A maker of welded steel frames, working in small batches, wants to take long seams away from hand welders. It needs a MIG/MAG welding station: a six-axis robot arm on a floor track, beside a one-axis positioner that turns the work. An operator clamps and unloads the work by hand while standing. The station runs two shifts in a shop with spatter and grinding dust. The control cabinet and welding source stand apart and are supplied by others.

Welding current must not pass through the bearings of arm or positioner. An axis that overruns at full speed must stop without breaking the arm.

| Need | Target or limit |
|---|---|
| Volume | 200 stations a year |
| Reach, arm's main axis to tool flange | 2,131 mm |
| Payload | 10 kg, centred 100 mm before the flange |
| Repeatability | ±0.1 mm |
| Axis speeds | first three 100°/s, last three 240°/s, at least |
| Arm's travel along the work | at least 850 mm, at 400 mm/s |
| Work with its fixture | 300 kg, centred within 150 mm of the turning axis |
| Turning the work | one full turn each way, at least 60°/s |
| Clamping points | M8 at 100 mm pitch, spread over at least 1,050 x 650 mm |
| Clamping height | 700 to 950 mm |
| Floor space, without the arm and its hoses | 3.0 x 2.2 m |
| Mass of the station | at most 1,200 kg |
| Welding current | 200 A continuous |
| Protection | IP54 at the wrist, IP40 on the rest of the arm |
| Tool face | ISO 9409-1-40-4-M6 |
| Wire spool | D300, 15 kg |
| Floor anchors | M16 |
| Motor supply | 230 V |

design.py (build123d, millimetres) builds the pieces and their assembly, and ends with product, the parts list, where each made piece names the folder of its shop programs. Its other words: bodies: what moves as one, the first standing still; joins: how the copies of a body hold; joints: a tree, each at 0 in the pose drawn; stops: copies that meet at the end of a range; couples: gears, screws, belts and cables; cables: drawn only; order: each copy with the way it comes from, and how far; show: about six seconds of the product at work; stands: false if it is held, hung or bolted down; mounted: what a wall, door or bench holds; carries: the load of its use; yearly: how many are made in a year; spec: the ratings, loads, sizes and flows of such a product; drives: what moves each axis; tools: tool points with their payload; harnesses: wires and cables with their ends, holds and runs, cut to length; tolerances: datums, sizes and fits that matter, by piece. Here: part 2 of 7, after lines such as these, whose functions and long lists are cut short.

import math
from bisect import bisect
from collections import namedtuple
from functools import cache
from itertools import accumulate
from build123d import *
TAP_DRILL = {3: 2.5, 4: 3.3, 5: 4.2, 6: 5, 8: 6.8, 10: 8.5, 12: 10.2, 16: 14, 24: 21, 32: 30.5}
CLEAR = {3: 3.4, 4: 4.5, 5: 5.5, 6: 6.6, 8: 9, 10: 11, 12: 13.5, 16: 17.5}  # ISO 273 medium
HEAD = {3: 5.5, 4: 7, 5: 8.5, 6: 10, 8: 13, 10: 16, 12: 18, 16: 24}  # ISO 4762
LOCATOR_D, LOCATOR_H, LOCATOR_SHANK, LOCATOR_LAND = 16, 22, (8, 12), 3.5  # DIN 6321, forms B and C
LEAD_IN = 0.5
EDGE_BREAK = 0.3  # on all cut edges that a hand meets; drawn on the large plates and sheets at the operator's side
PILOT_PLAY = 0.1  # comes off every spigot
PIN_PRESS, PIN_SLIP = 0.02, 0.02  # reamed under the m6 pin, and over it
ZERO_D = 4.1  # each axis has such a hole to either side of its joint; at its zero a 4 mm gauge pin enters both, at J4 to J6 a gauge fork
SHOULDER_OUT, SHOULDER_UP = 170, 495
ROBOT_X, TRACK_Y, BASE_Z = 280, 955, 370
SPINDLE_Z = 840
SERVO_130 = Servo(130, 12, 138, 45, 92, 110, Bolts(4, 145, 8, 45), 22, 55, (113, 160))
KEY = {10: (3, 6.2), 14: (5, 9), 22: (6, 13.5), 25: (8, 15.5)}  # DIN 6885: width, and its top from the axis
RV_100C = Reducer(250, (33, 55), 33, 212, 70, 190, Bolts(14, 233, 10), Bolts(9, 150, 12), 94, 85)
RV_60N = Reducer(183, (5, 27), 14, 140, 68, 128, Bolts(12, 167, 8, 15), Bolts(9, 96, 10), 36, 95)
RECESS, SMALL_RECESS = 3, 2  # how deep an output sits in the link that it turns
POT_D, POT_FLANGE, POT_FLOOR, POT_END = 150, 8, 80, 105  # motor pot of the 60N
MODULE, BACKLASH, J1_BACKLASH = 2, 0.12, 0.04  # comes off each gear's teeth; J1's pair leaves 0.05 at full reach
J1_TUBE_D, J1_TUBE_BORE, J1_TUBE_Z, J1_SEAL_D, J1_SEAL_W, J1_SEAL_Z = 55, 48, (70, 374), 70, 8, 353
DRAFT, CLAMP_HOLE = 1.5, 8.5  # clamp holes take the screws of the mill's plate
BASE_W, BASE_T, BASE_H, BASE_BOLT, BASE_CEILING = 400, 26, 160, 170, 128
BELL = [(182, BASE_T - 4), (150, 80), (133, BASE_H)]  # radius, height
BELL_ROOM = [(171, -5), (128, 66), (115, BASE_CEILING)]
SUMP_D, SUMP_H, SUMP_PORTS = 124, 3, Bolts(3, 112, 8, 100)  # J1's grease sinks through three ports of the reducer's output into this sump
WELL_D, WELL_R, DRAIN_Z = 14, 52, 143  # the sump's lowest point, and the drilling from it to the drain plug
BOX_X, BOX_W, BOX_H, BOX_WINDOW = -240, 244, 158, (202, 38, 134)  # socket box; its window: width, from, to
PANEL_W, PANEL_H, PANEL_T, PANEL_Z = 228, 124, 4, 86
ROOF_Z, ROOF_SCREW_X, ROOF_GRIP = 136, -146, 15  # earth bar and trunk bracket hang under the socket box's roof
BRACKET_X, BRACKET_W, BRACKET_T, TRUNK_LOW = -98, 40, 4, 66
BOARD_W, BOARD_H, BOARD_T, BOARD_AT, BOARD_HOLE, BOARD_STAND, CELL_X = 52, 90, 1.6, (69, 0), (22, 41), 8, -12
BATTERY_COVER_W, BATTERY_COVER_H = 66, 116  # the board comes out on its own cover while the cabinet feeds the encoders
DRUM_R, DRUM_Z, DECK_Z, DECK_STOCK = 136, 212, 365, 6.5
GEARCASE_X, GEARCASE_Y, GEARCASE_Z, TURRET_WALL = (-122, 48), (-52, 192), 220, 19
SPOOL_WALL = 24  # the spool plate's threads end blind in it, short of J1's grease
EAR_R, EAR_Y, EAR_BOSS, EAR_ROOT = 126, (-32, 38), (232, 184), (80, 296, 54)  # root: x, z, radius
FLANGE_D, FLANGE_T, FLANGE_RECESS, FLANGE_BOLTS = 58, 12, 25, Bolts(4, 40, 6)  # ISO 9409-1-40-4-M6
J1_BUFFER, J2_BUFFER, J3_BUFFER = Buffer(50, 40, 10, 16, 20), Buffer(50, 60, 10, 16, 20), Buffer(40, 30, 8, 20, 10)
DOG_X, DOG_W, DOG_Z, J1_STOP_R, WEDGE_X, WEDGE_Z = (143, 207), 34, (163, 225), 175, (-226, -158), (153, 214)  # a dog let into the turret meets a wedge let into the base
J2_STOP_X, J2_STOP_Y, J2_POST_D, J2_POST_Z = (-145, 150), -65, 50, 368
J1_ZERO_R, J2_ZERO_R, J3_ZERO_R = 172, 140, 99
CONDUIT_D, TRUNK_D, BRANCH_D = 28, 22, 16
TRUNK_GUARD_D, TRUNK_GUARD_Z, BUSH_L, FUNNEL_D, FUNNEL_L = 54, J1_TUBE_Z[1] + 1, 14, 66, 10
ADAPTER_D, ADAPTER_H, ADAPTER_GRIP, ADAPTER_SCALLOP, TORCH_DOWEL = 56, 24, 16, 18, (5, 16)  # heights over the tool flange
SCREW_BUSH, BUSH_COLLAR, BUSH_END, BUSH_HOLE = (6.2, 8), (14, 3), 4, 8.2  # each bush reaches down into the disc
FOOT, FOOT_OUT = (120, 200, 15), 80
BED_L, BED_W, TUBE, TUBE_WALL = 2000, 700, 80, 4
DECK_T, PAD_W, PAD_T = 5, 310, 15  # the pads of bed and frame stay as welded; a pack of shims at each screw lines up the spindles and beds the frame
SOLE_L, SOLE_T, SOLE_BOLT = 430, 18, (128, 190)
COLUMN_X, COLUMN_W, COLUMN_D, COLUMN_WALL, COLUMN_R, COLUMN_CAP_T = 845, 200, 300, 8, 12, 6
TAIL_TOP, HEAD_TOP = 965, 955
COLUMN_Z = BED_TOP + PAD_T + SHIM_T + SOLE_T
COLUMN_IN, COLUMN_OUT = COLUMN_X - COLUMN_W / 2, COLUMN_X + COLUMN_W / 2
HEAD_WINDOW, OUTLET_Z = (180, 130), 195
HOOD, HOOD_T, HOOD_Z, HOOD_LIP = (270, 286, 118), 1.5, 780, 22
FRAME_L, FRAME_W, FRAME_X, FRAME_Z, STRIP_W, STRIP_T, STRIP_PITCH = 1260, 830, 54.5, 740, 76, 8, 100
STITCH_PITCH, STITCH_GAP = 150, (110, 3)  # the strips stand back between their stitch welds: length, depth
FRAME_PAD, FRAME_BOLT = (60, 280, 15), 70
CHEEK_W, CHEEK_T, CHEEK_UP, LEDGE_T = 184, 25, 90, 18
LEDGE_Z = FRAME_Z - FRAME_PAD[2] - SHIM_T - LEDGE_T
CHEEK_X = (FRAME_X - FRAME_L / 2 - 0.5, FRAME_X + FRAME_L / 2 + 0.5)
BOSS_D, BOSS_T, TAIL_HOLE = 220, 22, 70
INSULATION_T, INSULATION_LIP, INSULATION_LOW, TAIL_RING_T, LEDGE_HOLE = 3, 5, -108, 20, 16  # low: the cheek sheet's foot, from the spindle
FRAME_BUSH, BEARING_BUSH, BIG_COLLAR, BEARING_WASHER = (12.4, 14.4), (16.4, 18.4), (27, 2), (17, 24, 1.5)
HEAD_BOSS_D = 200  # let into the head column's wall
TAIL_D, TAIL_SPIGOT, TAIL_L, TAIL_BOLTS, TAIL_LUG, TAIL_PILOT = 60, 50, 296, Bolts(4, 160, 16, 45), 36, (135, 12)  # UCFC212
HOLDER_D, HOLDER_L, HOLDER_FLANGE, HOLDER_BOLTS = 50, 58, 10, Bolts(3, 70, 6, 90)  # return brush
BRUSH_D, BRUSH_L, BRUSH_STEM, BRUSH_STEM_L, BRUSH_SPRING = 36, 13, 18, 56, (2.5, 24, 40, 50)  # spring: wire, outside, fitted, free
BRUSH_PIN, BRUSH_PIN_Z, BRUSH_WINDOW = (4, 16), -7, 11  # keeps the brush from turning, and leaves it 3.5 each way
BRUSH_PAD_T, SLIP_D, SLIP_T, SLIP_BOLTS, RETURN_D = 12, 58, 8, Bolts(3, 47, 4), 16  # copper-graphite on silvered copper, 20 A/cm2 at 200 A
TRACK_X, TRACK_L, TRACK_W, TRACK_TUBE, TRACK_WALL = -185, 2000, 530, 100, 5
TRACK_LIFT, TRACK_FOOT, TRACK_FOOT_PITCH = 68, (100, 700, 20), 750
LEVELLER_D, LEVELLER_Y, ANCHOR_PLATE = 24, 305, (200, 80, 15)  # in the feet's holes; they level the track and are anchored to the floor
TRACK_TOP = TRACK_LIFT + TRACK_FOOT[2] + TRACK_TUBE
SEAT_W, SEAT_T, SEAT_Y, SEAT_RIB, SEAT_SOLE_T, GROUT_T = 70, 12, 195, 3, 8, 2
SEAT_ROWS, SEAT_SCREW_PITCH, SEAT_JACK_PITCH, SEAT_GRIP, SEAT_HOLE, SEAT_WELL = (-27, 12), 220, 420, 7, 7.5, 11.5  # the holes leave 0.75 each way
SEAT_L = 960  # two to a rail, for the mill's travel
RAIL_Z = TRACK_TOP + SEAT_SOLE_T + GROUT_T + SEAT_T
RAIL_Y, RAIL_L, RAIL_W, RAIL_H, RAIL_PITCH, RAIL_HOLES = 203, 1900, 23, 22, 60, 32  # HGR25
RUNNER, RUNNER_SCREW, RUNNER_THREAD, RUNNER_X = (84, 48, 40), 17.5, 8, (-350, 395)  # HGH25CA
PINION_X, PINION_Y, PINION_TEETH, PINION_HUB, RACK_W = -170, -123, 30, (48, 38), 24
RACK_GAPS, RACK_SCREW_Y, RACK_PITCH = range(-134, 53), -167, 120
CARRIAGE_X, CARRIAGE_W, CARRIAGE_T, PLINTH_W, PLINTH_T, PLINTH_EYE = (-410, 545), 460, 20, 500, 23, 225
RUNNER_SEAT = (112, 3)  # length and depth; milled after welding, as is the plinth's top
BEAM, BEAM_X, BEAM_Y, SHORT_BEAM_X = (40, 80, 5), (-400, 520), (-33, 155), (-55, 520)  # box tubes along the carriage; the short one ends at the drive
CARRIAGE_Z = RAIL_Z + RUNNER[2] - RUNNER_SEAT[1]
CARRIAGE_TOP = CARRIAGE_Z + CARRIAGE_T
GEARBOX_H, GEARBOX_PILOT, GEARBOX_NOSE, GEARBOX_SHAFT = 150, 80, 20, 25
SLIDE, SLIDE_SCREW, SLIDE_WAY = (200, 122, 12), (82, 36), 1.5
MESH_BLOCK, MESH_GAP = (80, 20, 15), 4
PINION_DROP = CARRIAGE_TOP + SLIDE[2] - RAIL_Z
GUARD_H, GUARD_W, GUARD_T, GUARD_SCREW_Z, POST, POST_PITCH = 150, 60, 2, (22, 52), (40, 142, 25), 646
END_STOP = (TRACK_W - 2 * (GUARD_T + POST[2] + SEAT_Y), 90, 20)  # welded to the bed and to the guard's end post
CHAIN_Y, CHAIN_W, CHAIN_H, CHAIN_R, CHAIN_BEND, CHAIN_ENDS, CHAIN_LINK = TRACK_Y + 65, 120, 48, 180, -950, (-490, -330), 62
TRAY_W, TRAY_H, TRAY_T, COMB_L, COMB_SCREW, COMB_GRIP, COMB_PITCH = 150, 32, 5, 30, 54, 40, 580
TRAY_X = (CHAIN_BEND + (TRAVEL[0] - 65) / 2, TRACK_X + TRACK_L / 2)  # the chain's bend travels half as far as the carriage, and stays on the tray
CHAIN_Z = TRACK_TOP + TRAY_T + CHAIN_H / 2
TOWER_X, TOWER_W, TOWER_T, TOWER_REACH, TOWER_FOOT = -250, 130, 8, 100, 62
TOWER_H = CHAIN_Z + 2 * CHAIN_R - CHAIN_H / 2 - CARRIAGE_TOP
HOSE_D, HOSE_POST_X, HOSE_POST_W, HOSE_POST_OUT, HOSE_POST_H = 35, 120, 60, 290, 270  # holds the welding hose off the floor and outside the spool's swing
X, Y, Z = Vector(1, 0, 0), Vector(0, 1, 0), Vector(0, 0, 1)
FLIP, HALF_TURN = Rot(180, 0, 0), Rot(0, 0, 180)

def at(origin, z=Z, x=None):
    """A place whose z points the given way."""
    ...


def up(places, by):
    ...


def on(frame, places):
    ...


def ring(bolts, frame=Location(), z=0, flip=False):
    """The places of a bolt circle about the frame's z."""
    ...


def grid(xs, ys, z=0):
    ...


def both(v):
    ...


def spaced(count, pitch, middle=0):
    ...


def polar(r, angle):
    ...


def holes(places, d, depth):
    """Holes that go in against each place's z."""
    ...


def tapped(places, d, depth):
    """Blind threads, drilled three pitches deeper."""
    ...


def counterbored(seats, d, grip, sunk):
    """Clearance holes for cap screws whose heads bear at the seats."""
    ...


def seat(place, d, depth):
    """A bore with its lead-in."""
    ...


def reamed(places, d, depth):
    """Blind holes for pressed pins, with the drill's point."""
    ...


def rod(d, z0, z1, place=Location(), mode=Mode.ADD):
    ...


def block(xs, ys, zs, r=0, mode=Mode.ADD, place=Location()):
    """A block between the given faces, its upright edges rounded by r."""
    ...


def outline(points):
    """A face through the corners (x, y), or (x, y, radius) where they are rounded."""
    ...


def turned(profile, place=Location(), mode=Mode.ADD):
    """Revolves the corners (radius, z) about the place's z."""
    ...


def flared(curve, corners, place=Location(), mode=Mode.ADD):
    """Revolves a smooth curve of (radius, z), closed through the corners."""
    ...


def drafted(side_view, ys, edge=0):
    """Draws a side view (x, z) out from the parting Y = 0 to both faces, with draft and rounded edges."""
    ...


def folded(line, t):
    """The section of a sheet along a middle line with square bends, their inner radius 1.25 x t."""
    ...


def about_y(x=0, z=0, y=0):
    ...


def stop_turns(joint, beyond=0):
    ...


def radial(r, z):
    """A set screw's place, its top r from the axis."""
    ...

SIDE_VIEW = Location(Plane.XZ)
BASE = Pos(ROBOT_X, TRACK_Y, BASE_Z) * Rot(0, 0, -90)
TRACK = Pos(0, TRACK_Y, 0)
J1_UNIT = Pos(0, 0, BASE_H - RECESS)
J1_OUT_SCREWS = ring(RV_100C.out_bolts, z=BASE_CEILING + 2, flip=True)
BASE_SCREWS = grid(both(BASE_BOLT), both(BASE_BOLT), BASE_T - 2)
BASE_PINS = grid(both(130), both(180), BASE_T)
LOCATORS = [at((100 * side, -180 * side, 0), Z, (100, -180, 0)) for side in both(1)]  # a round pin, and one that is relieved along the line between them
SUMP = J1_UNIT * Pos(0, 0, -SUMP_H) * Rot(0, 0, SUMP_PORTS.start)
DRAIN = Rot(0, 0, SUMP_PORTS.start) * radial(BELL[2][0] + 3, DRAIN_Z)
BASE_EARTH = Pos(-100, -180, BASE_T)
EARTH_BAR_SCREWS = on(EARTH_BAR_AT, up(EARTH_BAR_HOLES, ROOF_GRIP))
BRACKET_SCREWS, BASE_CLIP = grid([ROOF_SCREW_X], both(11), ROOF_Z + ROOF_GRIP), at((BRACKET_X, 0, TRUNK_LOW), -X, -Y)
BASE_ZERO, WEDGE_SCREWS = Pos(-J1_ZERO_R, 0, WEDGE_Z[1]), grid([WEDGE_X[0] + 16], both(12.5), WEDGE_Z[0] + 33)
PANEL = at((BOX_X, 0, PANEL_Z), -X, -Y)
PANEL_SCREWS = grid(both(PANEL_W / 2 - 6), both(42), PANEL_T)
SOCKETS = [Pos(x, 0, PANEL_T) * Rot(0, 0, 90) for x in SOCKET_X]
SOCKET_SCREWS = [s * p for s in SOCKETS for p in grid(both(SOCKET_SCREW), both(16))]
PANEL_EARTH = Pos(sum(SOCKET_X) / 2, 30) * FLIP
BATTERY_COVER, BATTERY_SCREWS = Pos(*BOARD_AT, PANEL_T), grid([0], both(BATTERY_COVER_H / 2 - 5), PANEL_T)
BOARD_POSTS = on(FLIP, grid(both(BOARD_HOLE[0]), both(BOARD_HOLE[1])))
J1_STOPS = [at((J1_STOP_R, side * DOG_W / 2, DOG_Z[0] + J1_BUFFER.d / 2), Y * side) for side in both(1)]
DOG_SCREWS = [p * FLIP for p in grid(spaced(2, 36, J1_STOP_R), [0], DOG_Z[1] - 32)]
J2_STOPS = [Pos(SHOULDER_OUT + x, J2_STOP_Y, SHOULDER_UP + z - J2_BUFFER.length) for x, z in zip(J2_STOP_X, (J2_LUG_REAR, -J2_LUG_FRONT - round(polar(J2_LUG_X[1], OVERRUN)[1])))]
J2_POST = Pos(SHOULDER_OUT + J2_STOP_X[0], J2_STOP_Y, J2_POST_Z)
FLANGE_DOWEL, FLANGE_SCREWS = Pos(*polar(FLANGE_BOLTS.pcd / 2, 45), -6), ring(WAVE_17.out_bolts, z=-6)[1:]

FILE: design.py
ADAPTER_SCREWS, TORCH_ARM_SCREWS, ADAPTER_DOWELS = ring(FLANGE_BOLTS, z=ADAPTER_GRIP)[::2], ring(FLANGE_BOLTS, z=ADAPTER_H)[1::2], grid([0], both(9), ADAPTER_H)
DISC_DOWEL = HALF_TURN * FLANGE_DOWEL * Pos(0, 0, 6 + BUSH_END)  # keys the adapter to the disc, opposite the flange's own dowel; each ends 4 short of the other's metal

# Positioner
COLUMNS = [Pos(x, 0, COLUMN_Z) for x in both(COLUMN_X)]
TAIL_VENTS, HEAD_VENTS = (on(at((COLUMN_W / 2, 0, SPINDLE_Z - COLUMN_Z), X), spots) for spots in (grid(both(42), both(73)), grid(both(80), (-120, -80))))
SOLE_HOLES = grid(both(SOLE_BOLT[0]), spaced(3, SOLE_BOLT[1]))
HEAD_UNIT = at((CHEEK_X[1] + CHEEK_T - RECESS, 0, SPINDLE_Z), X, -Y)
HEAD_OUT_SCREWS = ring(RV_60N.out_bolts, z=-8, flip=True)
HEAD_BOSS = HEAD_UNIT * Pos(0, 0, RV_60N.flange[1] + POT_FLANGE + BOSS_T) * FLIP
CHEEKS = [at((CHEEK_X[0], 0, SPINDLE_Z), -X, -Y), at((CHEEK_X[1], 0, SPINDLE_Z), X, Y)]
HEAD_OUTPUT = CHEEKS[1] * Pos(0, 0, CHEEK_T - RECESS)
CHEEK_ZERO = Pos(78, 76, 0) * FLIP
HOOD_AT = at((COLUMN_OUT + HOOD[2], 0, HOOD_Z), -X, -Y)
HOOD_SCREWS = [p * FLIP for p in grid(both(112), both(HOOD[1] / 2 + 13), HOOD[2])]
OUTLET = at((COLUMN_OUT, 0, OUTLET_Z), X)
BOSS = at((-COLUMN_IN, 0, SPINDLE_Z), X, Z)
TAIL_BEARING = BOSS * Pos(0, 0, BOSS_T + TAIL_RING_T)
SLIP_DISC = CHEEKS[0] * Pos(0, 0, TAIL_L)
HOLDER = at((-COLUMN_OUT, 0, SPINDLE_Z), -X)
BRUSH = Pos(0, 0, -BRUSH_SPRING[2])
BRUSH_END, BRUSH_KEY = HOLDER * BRUSH * Pos(0, 0, BRUSH_STEM_L), radial(HOLDER_D / 2 - 1, BRUSH_PIN_Z)
RETURN_CLIP = at((-COLUMN_OUT, 0, SPINDLE_Z - 260), -X, Z)
COLUMN_EARTH = at((COLUMN_OUT, -60, SPINDLE_Z - 115), X)
FRAME = Pos(FRAME_X, 0, FRAME_Z)
FRAME_ENDS = on(FRAME, grid(both((FRAME_L - TUBE) / 2), [0]))
FRAME_HOLES = grid([0], both(FRAME_BOLT))
LEDGES = [end * Pos(0, 0, LEDGE_Z - FRAME_Z - drop) for end, drop in zip(FRAME_ENDS, (0, INSULATION_T))]  # the head's lies lower by its sheet
FRAME_SEATS = [LEDGES[0], LEDGES[1] * Pos(0, 0, -BIG_COLLAR[1])]

# Track
TRACK_FEET = grid(spaced(3, TRACK_FOOT_PITCH, TRACK_X), [TRACK_Y], TRACK_LIFT)
LEVELLERS = [foot * p for foot in TRACK_FEET for p in grid([0], both(LEVELLER_Y))]
RAIL_SCREW_X = spaced(RAIL_HOLES, RAIL_PITCH)
RAILS = on(TRACK, grid([TRACK_X], both(RAIL_Y), RAIL_Z))
RUNNERS = on(TRACK, [Pos(x, y, RAIL_Z) for y in both(RAIL_Y) for x in RUNNER_X])
COVERED_X = [x for x in RAIL_SCREW_X if any(abs(TRACK_X + x - runner) < RUNNER[0] / 2 + HEAD[6] for runner in RUNNER_X)]
RUNNER_HOLES = grid(both(RUNNER_SCREW), both(RUNNER_SCREW), RUNNER[2])
RUNNER_SCREWS = [r * p for r in RUNNERS for p in up(RUNNER_HOLES, CARRIAGE_T - RUNNER_SEAT[1])]
TRACK_SIDES = [Pos(TRACK_X, TRACK_Y, TRACK_TOP) * turn for turn in (Location(), HALF_TURN)]
SEAT_SOLES = [side * Pos(0, -SEAT_Y, 0) for side in TRACK_SIDES]
SEAT_PAIR = grid(both(SEAT_L / 2), [0], SEAT_SOLE_T + GROUT_T)
SEATS = [sole * half for sole in SEAT_SOLES for half in SEAT_PAIR]
SEAT_SCREWS, SEAT_JACKS = grid(spaced(5, SEAT_SCREW_PITCH), SEAT_ROWS, SEAT_GRIP), grid((-SEAT_JACK_PITCH, 20, SEAT_JACK_PITCH), SEAT_ROWS, SEAT_T + SEAT_RIB)
SEAT_THREADS = [*grid(spaced(SEAT_L // RAIL_PITCH, RAIL_PITCH), [SEAT_Y - RAIL_Y], SEAT_T), *grid(spaced(SEAT_L // RACK_PITCH, RACK_PITCH), [SEAT_Y + RACK_SCREW_Y], SEAT_T)]
GUARDS = [side * Pos(0, -TRACK_W / 2, 0) for side in TRACK_SIDES]
GUARD_SCREWS = [at((x, 0, z), -Y) for x in spaced(4, POST_PITCH) for z in GUARD_SCREW_Z]
END_STOPS = [side * at((-TRACK_L / 2, y, 0), X) for side in TRACK_SIDES for y in both(SEAT_Y)]
END_BUFFER = Pos(0, CARRIAGE_Z - TRACK_TOP + CARRIAGE_T / 2, END_STOP[2])
DRIVE_SLIDE = TRACK * Pos(PINION_X, PINION_Y, CARRIAGE_TOP)
SLIDE_SCREWS = grid(both(SLIDE_SCREW[0]), both(SLIDE_SCREW[1]), SLIDE[2])
MESH_BLOCK_AT = DRIVE_SLIDE * Pos(0, -SLIDE[1] / 2 - MESH_GAP, 0) * SIDE_VIEW
DRAW_SCREW, MESH_JACKS = Pos(0, SLIDE[2] / 2, MESH_BLOCK[2]), grid(both(16), [SLIDE[2] / 2], MESH_BLOCK[2])
BLOCK_SCREWS = [at((x, MESH_BLOCK[1], MESH_BLOCK[2] / 2), Y) for x in both(31)]
GEARBOX = DRIVE_SLIDE * Pos(0, 0, SLIDE[2]) * Rot(0, 0, 90)
TRACK_MOTOR = GEARBOX * Pos(0, 0, GEARBOX_H)
PINION = GEARBOX * Pos(0, 0, -PINION_DROP)
RACK = TRACK * Pos(PINION_X, PINION_Y - MODULE * PINION_TEETH / 2, RAIL_Z)
RACK_SCREWS = on(TRACK, grid(spaced(10, RACK_PITCH, TRACK_X - 2 * RACK_PITCH), [RACK_SCREW_Y], RAIL_Z + RACK_W - 7))
TRACK_ZERO = TRACK * Pos(-280, -183, CARRIAGE_TOP)
CARRIAGE_HOLES = grid(RUNNER_X, both(100), CARRIAGE_T)
PLINTH = Pos(ROBOT_X, TRACK_Y, BASE_Z - PLINTH_T)
PLINTH_EARTHS = grid([-PLINTH_EYE], (150, -60), PLINTH_T)
BONDS = [*on(PLINTH, PLINTH_EARTHS), BASE * BASE_EARTH]  # the fixed earth comes to the first; a strap joins the other two
HOSE_POST = Pos(HOSE_POST_X, TRACK_Y + PLINTH_EYE, BASE_Z)
HOSE_POST_SCREWS, HOSE_CLIP = grid(both(17), [0], TOWER_T), at((0, HOSE_POST_OUT, HOSE_POST_H - 20), Y)
TOWER = Pos(TOWER_X, CHAIN_Y, CARRIAGE_TOP)
TOWER_SCREWS = grid([44], both(40), TOWER_T)
CHAIN = Pos(CHAIN_BEND, CHAIN_Y, CHAIN_Z + CHAIN_R) * SIDE_VIEW
COMBS = [Pos(CHAIN_ENDS[1] + COMB_L / 2, CHAIN_Y, CHAIN_Z + 2 * CHAIN_R), *(Pos(CHAIN_ENDS[0] + COMB_L / 2 + k * COMB_PITCH, CHAIN_Y, CHAIN_Z) for k in range(3))]  # on the tower, in the tray
TRAY_EARTH = Pos(TRACK_X + TRACK_L / 2 - 60, CHAIN_Y - 57, TRACK_TOP + TRAY_T)
COMB_HOLES = grid([0], both(COMB_SCREW), -CHAIN_H / 2)


def seen_from(frame, places):
    return on(frame.inverse(), places)


def clip_screw(place, d):
    return place * Pos(0, d / 2 + 9, 0)


def square_of(length, width, size, z):
    """Places of a mitred frame's members: two long ones, then two short ones."""
    return [Rot(0, 0, a) * Pos(0, (size - span) / 2, z) for a, span in ((0, width), (180, width), (90, length), (270, length))]


PENDANT = Pos(COLUMN_X + 5, -42, HEAD_TOP) * Rot(0, 0, -4)


# ---------------------------------------------------------------- positioner

def plate(length, width, t, r=0):
    block(both(length / 2), both(width / 2), (0, t), r)


def break_edges(piece, edge):
    """Chamfers a plate's outline on both sides; with no edge it stays as cut."""
    if edge:
        faces = piece.faces().sort_by(Axis.Z)
        chamfer([*faces[0].outer_wire().edges(), *faces[-1].outer_wire().edges()], edge)


def bent_strip(plane, line, t, width, edge):
    """A sheet that is folded along a line in the plane and lies to both sides of it; with no edge it stays as cut."""
    with BuildPart(mode=Mode.PRIVATE) as sheet:
        extrude(plane * folded(line, t), width / 2, both=True)
        if edge:
            tips = [sheet.faces().filter_by(GeomType.PLANE).sort_by_distance(plane.from_local_coords(end))[0] for end in (line[0], line[-1])]
            chamfer(Compound([*sheet.faces().filter_by(plane), *tips]).edges().filter_by(lambda e: not math.isclose(e.length, t)), edge)
    return sheet.part


def box_tube(length, w, h, wall, mitred=False):
    """Along X about its middle; mitred, the long side is -Y."""
    with BuildSketch(Plane.YZ, mode=Mode.PRIVATE) as profile:
        RectangleRounded(w, h, 1.5 * wall)
        RectangleRounded(w - 2 * wall, h - 2 * wall, 0.5 * wall, mode=Mode.SUBTRACT)
    extrude(profile.sketch, length / 2, both=True)
    if mitred:
        extrude(outline([(-length / 2 - 1, -w / 2 - 1), (length / 2 + 1, -w / 2 - 1), (length / 2 - w - 1, w / 2 + 1), (w + 1 - length / 2, w / 2 + 1)]), h, both=True, mode=Mode.INTERSECT)


def vented_tube(length, size, wall, mitred=False):
    with BuildPart() as tube:
        box_tube(length, size, size, wall, mitred)
        holes([Pos(length / 5, 0, -size / 2) * FLIP], 6.6, wall)  # vent for welding
    return tube.part


def make_bed_side_tube():
    return vented_tube(BED_L, TUBE, TUBE_WALL, True)


def make_bed_end_tube():
    return vented_tube(BED_W, TUBE, TUBE_WALL, True)


def make_bed_cross_tube():
    return vented_tube(BED_W - 2 * TUBE, TUBE, TUBE_WALL)


def make_bed_foot():
    with BuildPart() as foot:
        plate(*FOOT, 8)
        holes([Pos(22, 35 - FOOT[1] / 2, FOOT[2])], CLEAR[16], FOOT[2])  # anchor
        holes([Pos(-22, 35 - FOOT[1] / 2, FOOT[2])], 12, FOOT[2])  # levelling thread
    return foot.part


def make_deck(edge=EDGE_BREAK):
    with BuildPart() as deck:
        plate(BED_L - 2 * PAD_W, BED_W - 16, DECK_T, 3)
        break_edges(deck, edge)
    return deck.part


def make_column_pad(edge=EDGE_BREAK):
    with BuildPart() as pad:
        plate(PAD_W, BED_W, PAD_T, 3)
        break_edges(pad, edge)
        holes(up(SOLE_HOLES, PAD_T), 12, PAD_T)
    return pad.part


def make_column_sole(edge=EDGE_BREAK):
    with BuildPart() as sole:
        plate(PAD_W, SOLE_L, SOLE_T, 6)
        break_edges(sole, edge)
        holes(up(SOLE_HOLES, SOLE_T), 15, SOLE_T)  # play to line the spindles up
        block(both(60), both(100), (0, SOLE_T), 20, Mode.SUBTRACT)
    return sole.part


def column_tube(top, vents):
    height = top - COLUMN_CAP_T - COLUMN_Z
    plate(COLUMN_W, COLUMN_D, height, COLUMN_R)
    block(both(COLUMN_W / 2 - COLUMN_WALL), both(COLUMN_D / 2 - COLUMN_WALL), (0, height), COLUMN_R - COLUMN_WALL, Mode.SUBTRACT)
    holes(vents, CLAMP_HOLE, COLUMN_W)


def make_tail_column():
    with BuildPart() as column:
        column_tube(TAIL_TOP, TAIL_VENTS)
        holes(seen_from(COLUMNS[0], [BOSS]), TAIL_HOLE, COLUMN_WALL)
        holes(seen_from(COLUMNS[0], [HOLDER]), HOLDER_D + 0.5, COLUMN_WALL)
        holes(seen_from(COLUMNS[0], ring(HOLDER_BOLTS, HOLDER)), HOLDER_BOLTS.d, COLUMN_WALL)
        holes(seen_from(COLUMNS[0], [clip_screw(RETURN_CLIP, RETURN_D)]), 5, COLUMN_WALL)
    return column.part


def make_head_column():
    wall = at((-COLUMN_W / 2, 0, SPINDLE_Z - COLUMN_Z), X)
    with BuildPart() as column:
        column_tube(HEAD_TOP, HEAD_VENTS)
        holes([wall * FLIP], HEAD_BOSS_D + 0.2, COLUMN_WALL)
        holes(seen_from(COLUMNS[1], [CHEEKS[1] * CHEEK_ZERO]), ZERO_D, COLUMN_X - CHEEK_X[1])
        block(both(HEAD_WINDOW[0] / 2), both(HEAD_WINDOW[1] / 2), (COLUMN_W - COLUMN_WALL, COLUMN_W), 20, Mode.SUBTRACT, wall)
        holes(seen_from(COLUMNS[1], on(HOOD_AT, HOOD_SCREWS)), 6, COLUMN_WALL)
        holes(seen_from(COLUMNS[1], [OUTLET]), 32, COLUMN_WALL)
        holes(seen_from(COLUMNS[1], [COLUMN_EARTH]), 4, COLUMN_WALL)
    return column.part


def make_column_cap():
    with BuildPart() as cap:
        plate(COLUMN_W, COLUMN_D, COLUMN_CAP_T, COLUMN_R)
    return cap.part


def make_bearing_boss():
    with BuildPart() as boss:
        rod(BOSS_D, 0, BOSS_T)
        holes([Pos(0, 0, BOSS_T)], TAIL_PILOT[0] + 2, BOSS_T)  # stands back from the bearing's spigot
        holes(ring(TAIL_BOLTS, z=BOSS_T), TAIL_BOLTS.d, BOSS_T)
    return boss.part


def make_tail_insulation():
    with BuildPart() as disc:
        rod(BOSS_D, 0, TAIL_RING_T)
        holes([Pos(0, 0, TAIL_RING_T)], TAIL_PILOT[0] + 1, TAIL_RING_T)  # play to line the spindles up
        holes(ring(TAIL_BOLTS, z=TAIL_RING_T), 19, TAIL_RING_T)
    return disc.part


def make_head_boss():
    with BuildPart() as boss:
        rod(HEAD_BOSS_D, 0, BOSS_T)
        seat(Pos(0, 0, BOSS_T), POT_D, BOSS_T)
        holes(ring(RV_60N.case_bolts, z=BOSS_T), RV_60N.case_bolts.d, BOSS_T)
    return boss.part


def cheek_blank(drop=0):
    low, half = LEDGE_Z - drop - SPINDLE_Z, CHEEK_W / 2
    extrude(outline([(-half, low), (half, low), (half, CHEEK_UP, 20), (-half, CHEEK_UP, 20)]), CHEEK_T)


def make_tail_cheek(edge=EDGE_BREAK):
    with BuildPart() as cheek:
        cheek_blank()
        break_edges(cheek, edge)
        seat(Pos(0, 0, CHEEK_T), TAIL_SPIGOT, CHEEK_T)
    return cheek.part


def make_head_cheek(edge=EDGE_BREAK):
    with BuildPart() as cheek:
        cheek_blank(INSULATION_T)
        break_edges(cheek, edge)
        block(both(CHEEK_W), (INSULATION_LOW - LEAD_IN, CHEEK_W), (0, INSULATION_T), mode=Mode.SUBTRACT)  # lets in the insulating sheet
        seat(Pos(0, 0, CHEEK_T), RV_60N.out_d, RECESS)
        counterbored(on(Pos(0, 0, CHEEK_T - RECESS), HEAD_OUT_SCREWS), RV_60N.out_bolts.d, CHEEK_T, CHEEK_T)
        holes([CHEEK_ZERO], ZERO_D, CHEEK_T)
    return cheek.part


def make_ledge():
    with BuildPart() as ledge:
        plate(TUBE + 1, CHEEK_W, LEDGE_T)
        holes(up(FRAME_HOLES, LEDGE_T), LEDGE_HOLE, LEDGE_T)
    return ledge.part


def make_ledge_insulation():
    with BuildPart() as sheet:
        plate(FRAME_PAD[0], CHEEK_W + 2 * INSULATION_LIP, INSULATION_T)
        holes(up(FRAME_HOLES, INSULATION_T), LEDGE_HOLE, INSULATION_T)
    return sheet.part


def make_cheek_insulation():
    """Covers the head cheek and its screws toward frame and work."""
    half, top, r = CHEEK_W / 2 + INSULATION_LIP, CHEEK_UP + INSULATION_LIP, 20 + INSULATION_LIP
    with BuildPart() as sheet:
        extrude(outline([(-half, INSULATION_LOW), (half, INSULATION_LOW), (half, top, r), (-half, top, r)]), INSULATION_T)
        holes([CHEEK_ZERO], ZERO_D + 1, INSULATION_T)
    return sheet.part


def make_tail_shaft():
    r, spigot = TAIL_D / 2 - 0.01, (TAIL_SPIGOT - PILOT_PLAY) / 2
    with BuildPart() as shaft:
        turned([(18, 0), (spigot - 1, 0), (spigot, 1), (spigot, CHEEK_T), (r, CHEEK_T), (r, TAIL_L - 2), (r - 1, TAIL_L), (0, TAIL_L), (0, 40), (18, 40)])
        tapped(ring(SLIP_BOLTS, z=TAIL_L), SLIP_BOLTS.d, 10)
    return shaft.part


def make_slip_disc():
    with BuildPart() as disc:
        rod(SLIP_D, 0, SLIP_T)
        chamfer(disc.edges().filter_by(GeomType.CIRCLE), LEAD_IN)
        holes(ring(SLIP_BOLTS, z=SLIP_T), CLEAR[SLIP_BOLTS.d], SLIP_T)
    return disc.part


def make_frame_side_tube():
    return vented_tube(FRAME_L, TUBE, TUBE_WALL, True)


def make_frame_end_tube():
    return vented_tube(FRAME_W, TUBE, TUBE_WALL, True)


def strip(length, edge):
    with BuildPart() as bar:
        plate(length, STRIP_W, STRIP_T)
        with BuildSketch() as gaps:
            with GridLocations(STITCH_PITCH, STRIP_W, int(length // STITCH_PITCH), 2):
                SlotOverall(STITCH_GAP[0], 2 * STITCH_GAP[1])
        extrude(gaps.sketch, STRIP_T, mode=Mode.SUBTRACT)
        break_edges(bar, edge)
        holes(grid(spaced(int((length - 30) // STRIP_PITCH) + 1, STRIP_PITCH), [0], STRIP_T), 8, STRIP_T)
        if edge:
            chamfer(bar.faces().sort_by(Axis.Z)[-1].inner_wires().edges(), edge)
    return bar.part


def make_side_strip(edge=EDGE_BREAK):
    return strip(FRAME_L - TUBE + STRIP_W, edge)


def make_end_strip(edge=EDGE_BREAK):
    return strip(FRAME_W - TUBE - STRIP_W - 1, edge)


def make_frame_pad():
    with BuildPart() as pad:
        plate(*FRAME_PAD, 3)
        holes(up(FRAME_HOLES, FRAME_PAD[2]), 12, FRAME_PAD[2])
    return pad.part


def make_motor_hood(edge=EDGE_BREAK):
    (w, h, depth), t = HOOD, HOOD_T
    x, y, corner = (w - t) / 2, (h - t) / 2, 2.25 * t
    lip = h / 2 + HOOD_LIP
    with BuildPart() as hood:
        add(bent_strip(Plane.XZ, [(-x, depth - 1), (-x, t / 2), (x, t / 2), (x, depth - 1)], t, h - 2 * corner, edge))
        add(bent_strip(Plane.YZ, [(-lip, depth - t / 2), (-y, depth - t / 2), (-y, t / 2), (y, t / 2), (y, depth - t / 2), (lip, depth - t / 2)], t, w - 2 * corner, edge))
        with BuildSketch(Plane.YZ) as vents:
            with Locations((0, depth / 2 - 3)), GridLocations(50, 48, 5, 2):
                SlotOverall(36, 11, rotation=90)
        extrude(vents.sketch, w, both=True, mode=Mode.SUBTRACT)
        if edge:
            chamfer([e for side in hood.faces().filter_by(Plane.YZ) for vent in side.inner_wires() for e in vent.edges()], edge)
        holes(up(HOOD_SCREWS, t), 7.5, t)
    return hood.part


def make_brush_holder():
    r, bore, stem = HOLDER_D / 2, BRUSH_D / 2, BRUSH_STEM / 2
    with BuildPart() as holder:
        turned([(bore, -HOLDER_L), (r - 1, -HOLDER_L), (r, 1 - HOLDER_L), (r, 0), (44, 0), (44, HOLDER_FLANGE - 1), (43, HOLDER_FLANGE), (stem, HOLDER_FLANGE), (stem, 0), (bore, 0)])
        holes(ring(HOLDER_BOLTS, z=HOLDER_FLANGE), CLEAR[HOLDER_BOLTS.d], HOLDER_FLANGE)
        holes([BRUSH * radial(r, BRUSH_PIN_Z)], BRUSH_WINDOW, r)
    return holder.part


def make_brush_carrier():
    r, stem = BRUSH_D / 2 - 0.15, BRUSH_STEM / 2 - 0.15
    with BuildPart() as brush:
        turned([(0, -BRUSH_L), (r - 1, -BRUSH_L), (r, 1 - BRUSH_L), (r, 0), (stem, 0), (stem, BRUSH_STEM_L - LEAD_IN), (stem - LEAD_IN, BRUSH_STEM_L), (0, BRUSH_STEM_L)])
        tapped([Pos(0, 0, BRUSH_STEM_L)], 8, 16)
        reamed([BRUSH_KEY], *BRUSH_PIN)
    return brush.part


def make_brush_spring():
    wire, outside, fitted, _ = BRUSH_SPRING
    return sleeve(outside, outside - 2 * wire, fitted, 0)  # presses with 67 N; the coil is drawn as its envelope


def sleeve(d, bore, length, edge=LEAD_IN):
    with BuildPart() as bush:
        rod(d, 0, length)
        if edge:
            chamfer(bush.edges().filter_by(GeomType.CIRCLE), edge)
        rod(bore, 0, length, mode=Mode.SUBTRACT)
    return bush.part


# ---------------------------------------------------------------- track

def make_track_foot(edge=EDGE_BREAK):
    with BuildPart() as foot:
        plate(*TRACK_FOOT, 10)
        break_edges(foot, edge)
        holes(grid([0], both(LEVELLER_Y), TRACK_FOOT[2]), LEVELLER_D, TRACK_FOOT[2])
    return foot.part


def make_track_side_tube():
    return vented_tube(TRACK_L, TRACK_TUBE, TRACK_WALL, True)


def make_track_end_tube():
    return vented_tube(TRACK_W, TRACK_TUBE, TRACK_WALL, True)


def make_track_cross_tube():
    return vented_tube(TRACK_W - 2 * TRACK_TUBE, TRACK_TUBE, TRACK_WALL)


def rib_span():
    """From the rail's side to the rack's back."""
    return SEAT_Y - RAIL_Y + RAIL_W / 2, SEAT_Y + RACK.position.Y - TRACK_Y + MODULE - RACK_W


def make_seat_sole(edge=EDGE_BREAK):
    with BuildPart() as sole:
        plate(2 * SEAT_L, SEAT_W, SEAT_SOLE_T)
        break_edges(sole, edge)
        holes([half * screw for half in SEAT_PAIR for screw in SEAT_SCREWS], 6, SEAT_GRIP + GROUT_T + SEAT_SOLE_T)
    return sole.part

def make_rail_seat():
    with BuildPart() as bar:
        plate(SEAT_L, SEAT_W, SEAT_T)
        block(both(SEAT_L / 2), rib_span(), (SEAT_T, SEAT_T + SEAT_RIB))
        holes([*SEAT_THREADS, *SEAT_JACKS], 6, SEAT_T + SEAT_RIB)
        holes(SEAT_SCREWS, SEAT_HOLE, SEAT_GRIP)
        holes(up(SEAT_SCREWS, SEAT_T), SEAT_WELL, SEAT_T)
        holes(seen_from(SEATS[0], [TRACK_ZERO]), ZERO_D, CARRIAGE_TOP - TRACK_TOP)
    return bar.part


def make_end_stop():
    w, h, t = END_STOP
    with BuildPart() as stop:
        extrude(outline([(-w / 2, 0), (w / 2, 0), (w / 2, h, 8), (-w / 2, h, 8)]), t)
        holes([END_BUFFER], 8, t)
    return stop.part


def make_guard_post():
    w, h, t = POST
    with BuildPart() as post:
        block(both(w / 2), (0, h), (0, t))
        tapped(grid([0], GUARD_SCREW_Z, t), 5, 12)
    return post.part


def make_guard(edge=EDGE_BREAK):
    t = GUARD_T
    with BuildPart() as guard:
        add(bent_strip(Plane.YZ, [(t / 2, 0), (t / 2, GUARD_H - t / 2), (GUARD_W, GUARD_H - t / 2)], t, TRACK_L, edge))
        holes(GUARD_SCREWS, CLEAR[5], t)
    return guard.part


def make_chain_tray(edge=EDGE_BREAK):
    y, t = (TRAY_W - TRAY_T) / 2, TRAY_T
    with BuildPart() as tray:
        add(bent_strip(Plane.YZ.offset(sum(TRAY_X) / 2 - TRACK_X), [(-y, TRAY_H), (-y, t / 2), (y, t / 2), (y, TRAY_H)], t, TRAY_X[1] - TRAY_X[0], edge))
        holes(grid([comb.position.X - TRACK_X for comb in COMBS[1:]], both(COMB_SCREW), t), 5, t)
        holes(seen_from(Pos(TRACK_X, CHAIN_Y, TRACK_TOP), [TRAY_EARTH]), 4, t)
    return tray.part


def runner_seats():
    """Open to the plate's edges. The two on the rack's side are the datum, and touch their runners' sides."""
    inner, outer, half = RAIL_Y - RUNNER[1] / 2, CARRIAGE_W / 2 + 12, RUNNER_SEAT[0] / 2
    return [Pos(0, 0, RUNNER_SEAT[1]) * rounded_view((x - half, x + half), ys, 10) for x in RUNNER_X for ys in ((-outer, -inner), (inner - 1, outer))]


def make_carriage_plate():
    frame = TRACK * Pos(0, 0, CARRIAGE_Z)
    with BuildPart() as deck:
        block(CARRIAGE_X, both(CARRIAGE_W / 2), (0, CARRIAGE_T), 6)
        extrude([view.face() for view in runner_seats()], -RUNNER_SEAT[1], mode=Mode.SUBTRACT)
        holes(seen_from(frame, [TRACK_ZERO]), ZERO_D, CARRIAGE_T)
        holes(CARRIAGE_HOLES, CLAMP_HOLE, CARRIAGE_T)
        holes(seen_from(frame, RUNNER_SCREWS), CLEAR[6], CARRIAGE_T)
        holes([frame.inverse() * DRIVE_SLIDE], GEARBOX_PILOT + 4 * SLIDE_WAY, CARRIAGE_T)
        holes(seen_from(frame, ring(SERVO_130.bolts, DRIVE_SLIDE)), HEAD[8] + 4 * SLIDE_WAY, CARRIAGE_T)  # room for the heads of the gearbox's screws
        holes(seen_from(frame, on(DRIVE_SLIDE, up(SLIDE_SCREWS, -SLIDE[2]))), 12, CARRIAGE_T)
        holes(seen_from(frame, on(MESH_BLOCK_AT, up(BLOCK_SCREWS, -MESH_BLOCK[1]))), 6, CARRIAGE_T)
        holes(seen_from(frame, on(TOWER, up(TOWER_SCREWS, -TOWER_T))), 8, CARRIAGE_T)
    return deck.part


def make_drive_slide():
    _, width, t = SLIDE
    with BuildPart() as slide:
        plate(*SLIDE, 6)
        seat(Pos(0, 0, t), GEARBOX_PILOT, t)
        holes(ring(SERVO_130.bolts, z=t), CLEAR[8], t)
        with BuildSketch() as slots:
            with Locations(*up(SLIDE_SCREWS, -t)):
                SlotCenterToCenter(2 * SLIDE_WAY, CLEAR[12], rotation=90)
        extrude(slots.sketch, t, mode=Mode.SUBTRACT)
        tapped([at((0, -width / 2, t / 2), -Y)], 6, 14)
    return slide.part


def make_mesh_block():
    length, height, t = MESH_BLOCK
    with BuildPart() as bar:
        block(both(length / 2), (0, height), (0, t))
        holes([DRAW_SCREW], CLEAR[6], t)
        holes(MESH_JACKS, 6, t)
        holes(BLOCK_SCREWS, CLEAR[6], height)
    return bar.part


def beam(xs):
    with BuildPart() as tube:
        box_tube(xs[1] - xs[0], *BEAM)
    return tube.part


def make_carriage_beam():
    return beam(BEAM_X)


def make_short_beam():
    return beam(SHORT_BEAM_X)


def make_plinth(edge=EDGE_BREAK):
    with BuildPart() as plinth:
        plate(PLINTH_W, PLINTH_W, PLINTH_T, 6)
        break_edges(plinth, edge)
        holes(grid(both(BASE_BOLT), both(BASE_BOLT), PLINTH_T), 16, PLINTH_T)
        holes(grid(both(PLINTH_EYE), both(PLINTH_EYE), PLINTH_T), 16, PLINTH_T)  # for lifting eyes
        holes(seen_from(PLINTH, on(HOSE_POST, up(HOSE_POST_SCREWS, -TOWER_T))), 8, PLINTH_T)
        holes(seen_from(PLINTH, on(BASE, LOCATORS)), LOCATOR_SHANK[0] - PIN_PRESS, PLINTH_T)
        holes(PLINTH_EARTHS, 6, PLINTH_T)
        for y in both(RAIL_Y):  # the driver's way to the runner screws
            holes(on(Pos(RUNNER_X[1] - ROBOT_X, y, PLINTH_T - RUNNER[2]), RUNNER_HOLES), 19, PLINTH_T)
    return plinth.part


def make_hose_post(edge=EDGE_BREAK):
    t = TOWER_T
    with BuildPart() as post:
        add(bent_strip(Plane.YZ, [(-20, t / 2), (HOSE_POST_OUT - t / 2, t / 2), (HOSE_POST_OUT - t / 2, HOSE_POST_H)], t, HOSE_POST_W, edge))
        holes(HOSE_POST_SCREWS, CLEAR[8], t)
        holes([clip_screw(HOSE_CLIP, HOSE_D)], 5, t)
    return post.part


def make_chain_tower():
    t = TOWER_T
    with BuildPart() as tower:
        extrude(Plane.XZ * folded([(TOWER_FOOT, t / 2), (t / 2, t / 2), (t / 2, TOWER_H - t / 2), (-TOWER_REACH, TOWER_H - t / 2)], t), TOWER_W / 2, both=True)
        holes(TOWER_SCREWS, CLEAR[8], t)
        holes(seen_from(TOWER, on(COMBS[0], COMB_HOLES)), 5, t)
        holes([at((t, 0, TOWER_H - 75), X)], 56, t)
    return tower.part


def make_tower_gusset():
    with BuildPart() as gusset:
        extrude(outline([(0, -12), (-12, 0), (5 - TOWER_REACH, 0), (5 - TOWER_REACH, -12), (-28, -150), (-12, -250), (0, -250)]), TOWER_T)
    return gusset.part


def gear_face(teeth, backlash):
    """Involute teeth of 20 degrees, the first on +X."""
    r, angle = MODULE * teeth / 2, math.radians(20)
    base, tip, root = r * math.cos(angle), r + MODULE, r - 1.25 * MODULE
    start = max(base, root)

    def half(radius):
        roll = math.acos(min(base / radius, 1))
        return math.degrees((math.pi * MODULE / 2 - backlash) / (2 * r) + math.tan(angle) - angle - math.tan(roll) + roll)

    edges = []
    for k in range(teeth):
        a, after = 360 * k / teeth, 360 * (k + 1) / teeth
        for side in both(1):
            edges.append(Edge.make_three_point_arc(*(polar(p, a + side * half(p)) for p in (start, (start + tip) / 2, tip))))
            if start > root:
                edges.append(Edge.make_line(polar(root, a + side * half(root)), polar(start, a + side * half(start))))
        edges.append(Edge.make_line(polar(tip, a - half(tip)), polar(tip, a + half(tip))))
        edges.append(Edge.make_line(polar(root, a + half(root)), polar(root, after - half(root))))
    return Face(Wire.combine(edges)[0])


def keyed_bore(d, z0, z1):
    width, top = KEY[d]
    rod(d, z0, z1, mode=Mode.SUBTRACT)
    block((0, top + 0.3), both(width / 2), (z0, z1), mode=Mode.SUBTRACT)


def make_track_pinion():
    hub, length = PINION_HUB
    with BuildPart() as pinion:
        extrude(gear_face(PINION_TEETH, BACKLASH), RACK_W, Z)
        rod(hub, RACK_W, length)
        seat(Pos(0, 0, length), GEARBOX_SHAFT, length)
        keyed_bore(GEARBOX_SHAFT, 0, length)
        holes([radial(hub / 2, length - 7)], 6, hub / 2)
    return pinion.part


# ---------------------------------------------------------------- base

def wedge_view(play=0):
    """J1's stop from above; each flank is square to the buffer that meets it."""
    c, s = polar(1, 180 - stop_turns("J1")[1])
    x0, x1 = WEDGE_X[0] - play, WEDGE_X[1] + play
    back, front = ((play - x * s - DOG_W / 2 - J1_BUFFER.length) / c for x in (x0, x1))
    return outline([(x0, -back, 8), (x1, -front, 6.5), (x1, front, 6.5), (x0, back, 8)])


def base_skin(stock=0):
    """With stock: as cast, before its faces are milled."""
    top = BASE_H + stock
    with BuildPart() as skin:
        with BuildSketch(Plane.XY.offset(-4)):
            RectangleRounded(BASE_W, BASE_W, 32)
        extrude(amount=BASE_T + 4, taper=2)
        flared(BELL, [(BELL[2][0] - 0.2, BASE_H + 5), (0, BASE_H + 5), (0, BELL[0][1])])
        with BuildSketch(Plane.XY.offset(-4)):  # socket box
            with Locations((BOX_X / 2 - 3, 0)):
                RectangleRounded(6 - BOX_X, BOX_W, 4.5)
        extrude(amount=BOX_H + 4, taper=DRAFT)
        block((BOX_X - 3 * stock, BASE_W), both(BASE_W), (-stock, top), mode=Mode.INTERSECT)
    return skin.part


def base_room(stock=0):
    with BuildPart() as room:
        flared(BELL_ROOM, [(0, BASE_CEILING), (0, BELL_ROOM[0][1])])
        with BuildSketch(Plane.XY.offset(-5)):
            with Locations((BOX_X / 2 - 40, 0)):
                RectangleRounded(-BOX_X - 100, BOX_WINDOW[0] + 10, 8)
        extrude(amount=ROOF_Z + 5, taper=DRAFT)
        split(bisect_by=Plane.XY.offset(-stock))
    return room.part


def make_base():
    width, low, high = BOX_WINDOW
    with BuildPart() as base:
        add(base_skin())
        add(base_room(), mode=Mode.SUBTRACT)
        seat(Pos(0, 0, BASE_H), RV_100C.out_d, RECESS)
        holes([J1_UNIT], SUMP_D, SUMP_H)
        seat(SUMP, J1_TUBE_D, BASE_H - BASE_CEILING)
        holes([SUMP * Pos(WELL_R, 0, 0)], WELL_D, SUMP.position.Z - DRAIN_Z + 5)
        holes([DRAIN], TAP_DRILL[10], BELL[2][0] + 3 - WELL_R)
        holes([DRAIN], 10, 14)
        counterbored(J1_OUT_SCREWS, RV_100C.out_bolts.d, 30, 4)
        counterbored(BASE_SCREWS, 16, BASE_T, 4)
        holes(BASE_PINS, CLAMP_HOLE, BASE_T)
        holes(up(LOCATORS, BASE_T), LOCATOR_D + PIN_SLIP, BASE_T)
        tapped([BASE_EARTH], 6, 14)
        counterbored(BRACKET_SCREWS, 6, ROOF_GRIP, 8)
        counterbored(EARTH_BAR_SCREWS, 5, ROOF_GRIP, 8)
        extrude(Pos(0, 0, WEDGE_Z[0]) * wedge_view(PILOT_PLAY / 2), BOX_H - WEDGE_Z[0], mode=Mode.SUBTRACT)
        holes(WEDGE_SCREWS, 12, 52)
        block(both(width / 2), (low - PANEL_Z, high - PANEL_Z), (-24, 0), 8, Mode.SUBTRACT, PANEL)
        tapped(on(PANEL, up(PANEL_SCREWS, -PANEL_T)), 5, 10)
        holes(on(PANEL * BATTERY_COVER, up(BATTERY_SCREWS, -2 * PANEL_T)), CLEAR[4], 4)  # room for the screws' tips
    return base.part


def make_stop_wedge():
    with BuildPart() as wedge:
        extrude(wedge_view(), WEDGE_Z[1] - WEDGE_Z[0])
        counterbored(up(WEDGE_SCREWS, -WEDGE_Z[0]), 12, 40, 30)
        holes(up([BASE_ZERO], -WEDGE_Z[0]), ZERO_D, 10)
    return wedge.part


def make_socket_panel():
    with BuildPart() as panel:
        plate(PANEL_W, PANEL_H, PANEL_T, 5)
        holes(PANEL_SCREWS, CLEAR[5], PANEL_T)
        for socket in SOCKETS:
            block(both(31), both(17.5), (-PANEL_T, 0), 3, Mode.SUBTRACT, socket)
        holes([*SOCKET_SCREWS, PANEL_EARTH, *on(BATTERY_COVER, up(BATTERY_SCREWS, -PANEL_T))], 4, PANEL_T)
        block(both(BOARD_W / 2 + 2), both(BOARD_H / 2 + 2), (-PANEL_T, 0), 3, Mode.SUBTRACT, BATTERY_COVER)
    return panel.part


def make_battery_cover():
    with BuildPart() as cover:
        plate(BATTERY_COVER_W, BATTERY_COVER_H, PANEL_T, 5)
        holes(BATTERY_SCREWS, CLEAR[4], PANEL_T)
        holes(BOARD_POSTS, 3, PANEL_T)
    return cover.part


def make_battery_board():
    with BuildPart() as board:
        plate(BOARD_W, BOARD_H, BOARD_T, 3)
        holes(grid(both(BOARD_HOLE[0]), both(BOARD_HOLE[1]), BOARD_T), 3.2, BOARD_T)
        holes([Pos(CELL_X + 6 * side, 23.25 * side, BOARD_T) for side in both(1)], 2.6, BOARD_T)  # pegs of the cell's holder
    return board.part


def make_j1_cable_tube():
    return sleeve(J1_TUBE_D + 0.06, J1_TUBE_BORE, J1_TUBE_Z[1] - J1_TUBE_Z[0], 1)  # pressed into the base


def make_cable_funnel():
    """Pressed over the cable tube's lower end, where the loose wires turn up into it."""
    r, socket, throat = FUNNEL_D / 2, J1_TUBE_D / 2, J1_TUBE_BORE / 2 - 1
    with BuildPart() as funnel:
        turned([(throat + 3, -FUNNEL_L), (r, -FUNNEL_L), (r, FUNNEL_L), (socket + 1, FUNNEL_L), (socket, FUNNEL_L - 1), (socket, 0), (throat, 0), (throat, -3), (throat + 1, -7)])
    return funnel.part


def make_trunk_bracket():
    t = BRACKET_T
    x, z = BRACKET_X + t / 2, ROOF_Z - t / 2
    with BuildPart() as bracket:
        extrude(Plane.XZ * folded([(ROOF_SCREW_X - 10, z), (x, z), (x, TRUNK_LOW + 11)], t), BRACKET_W / 2, both=True)
        holes(up(BRACKET_SCREWS, -ROOF_GRIP), 6, t)
        holes([clip_screw(BASE_CLIP, TRUNK_D)], 5, t)
    return bracket.part


# ---------------------------------------------------------------- turret

def ear_view():
    """The turret's ear from the side: the shoulder ring, and tangents down to its root."""
    x, z, r = EAR_ROOT
    way = math.degrees(math.atan2(SHOULDER_UP - z, SHOULDER_OUT - x))
    open_by = 90 + math.degrees(math.asin((EAR_R - r) / math.hypot(SHOULDER_UP - z, SHOULDER_OUT - x)))
    top = [Vector(SHOULDER_OUT, SHOULDER_UP) + polar(EAR_R, way + a) for a in (-open_by, 0, open_by)]
    root = [Vector(x, z) + polar(r, way + a) for a in (open_by, 180, -open_by)]
    with BuildSketch(mode=Mode.PRIVATE) as view:
        with BuildLine():
            ThreePointArc(*top)
            Line(top[2], root[0])
            ThreePointArc(*root)
            Line(root[2], top[0])
        make_face()
    return view.sketch


def rounded_view(xs, zs, r):
    return outline([(xs[0], zs[0], r), (xs[1], zs[0], r), (xs[1], zs[1], r), (xs[0], zs[1], r)])


def turret_skin(stock=0):
    """It runs past the drum's face and the deck, which are cut from it."""
    with BuildPart() as skin:
        turned([(0, DRUM_Z - 10), (DRUM_R, DRUM_Z - 10), (DRUM_R, 280, 14), (44, 352), (0, 352)])
        add(drafted(rounded_view(GEARCASE_X, (GEARCASE_Z, DECK_Z + DECK_STOCK), 10), (GEARCASE_Y[0], GEARCASE_Y[1] + stock)))
        x = J2_POST.position.X
        add(drafted(rounded_view((x - 34, x + 34), (262, DECK_Z + DECK_STOCK), 6), (J2_STOP_Y - 45, 20)))  # under the rear stop's post
    return skin.part


def turret_ear(stock=0):
    with BuildPart() as ear:
        add(drafted(ear_view(), (EAR_Y[0] + 4, EAR_Y[1] - 4)))
        for y, d, side in zip(EAR_Y, EAR_BOSS, both(1)):
            turned([(0, y - 4 * side), (d / 2, y - 4 * side), (d / 2 - 0.05 * (4 + stock), y + stock * side), (0, y + stock * side)], about_y(SHOULDER_OUT, SHOULDER_UP))
        x, _, z = J2_STOPS[1].position
        horn = outline([(x - 71, z + 4, 5), (x + 34, z + 4, 8), (x + 34, z - 32, 14), (x - 170, z - 96, 10), (x - 130, z - 40, 10)])  # under the front stop
        add(drafted(horn, (J2_STOP_Y - 31, EAR_Y[1] - 8), 3))
        tab = rounded_view((SHOULDER_OUT - 12, SHOULDER_OUT + 12), (SHOULDER_UP + EAR_R - 12, SHOULDER_UP + J2_ZERO_R + 10), 9)
        add(drafted(tab, (EAR_Y[0] + 14, 1)))
    return ear.part


def turret_lugs():
    """In front the bracket of J1's dog, behind the tab of its zero hole."""
    (inner, outer), low = DOG_X, DRUM_Z + 5
    with BuildPart() as lugs:
        add(drafted(outline([(inner - 28, low, 6), (outer + 8, low, 4), (outer + 8, low + 32, 10), (inner - 28, low + 68, 6)]), both(DOG_W - 4), 3))
        add(drafted(rounded_view((-J1_ZERO_R - 10, 10 - DRUM_R), (low, low + 14), 3), both(11)))
    return lugs.part


def dog_view(play=0):
    return rounded_view((DOG_X[0] - play, DOG_X[1] + play), both(DOG_W / 2 + play), 6.5)


def make_stop_dog():
    with BuildPart() as dog:
        extrude(dog_view(), DOG_Z[1] - DOG_Z[0])
        counterbored(on(Pos(0, 0, -DOG_Z[0]), DOG_SCREWS), 12, 40, 40)
        holes(on(Pos(0, 0, -DOG_Z[0]), J1_STOPS[:1]), J1_BUFFER.stud, DOG_W)
    return dog.part


def deck_view():
    """What is milled of the gear case's top; seats of the J1 motor and the cable shelf."""
    (x0, x1), (y0, y1) = GEARCASE_X, GEARCASE_Y
    return Pos(0, 0, DECK_Z) * outline([(x0 - 10, y0 - 10), (x0 + 32, y0 - 10), (x0 + 32, EAR_Y[1] + 8, 12), (x1 + 10, EAR_Y[1] + 8), (x1 + 10, y1 + 13), (x0 - 10, y1 + 13)])


def turret_room():
    wall, r = TURRET_WALL, RV_100C.pilot / 2 - 3
    with BuildPart() as room:
        turned([(0, DRUM_Z - 40), (r, DRUM_Z - 40), (r, 280, 10), (40, 330, 6), (0, 330)])
        with BuildPart() as chamber:
            block((GEARCASE_X[0] + wall, GEARCASE_X[1] - wall + 4), (GEARCASE_Y[0] + wall, GEARCASE_Y[1] - SPOOL_WALL), (GEARCASE_Z + wall - 1, DECK_Z - wall - 3))
            fillet(chamber.edges(), 6)
    return room.part
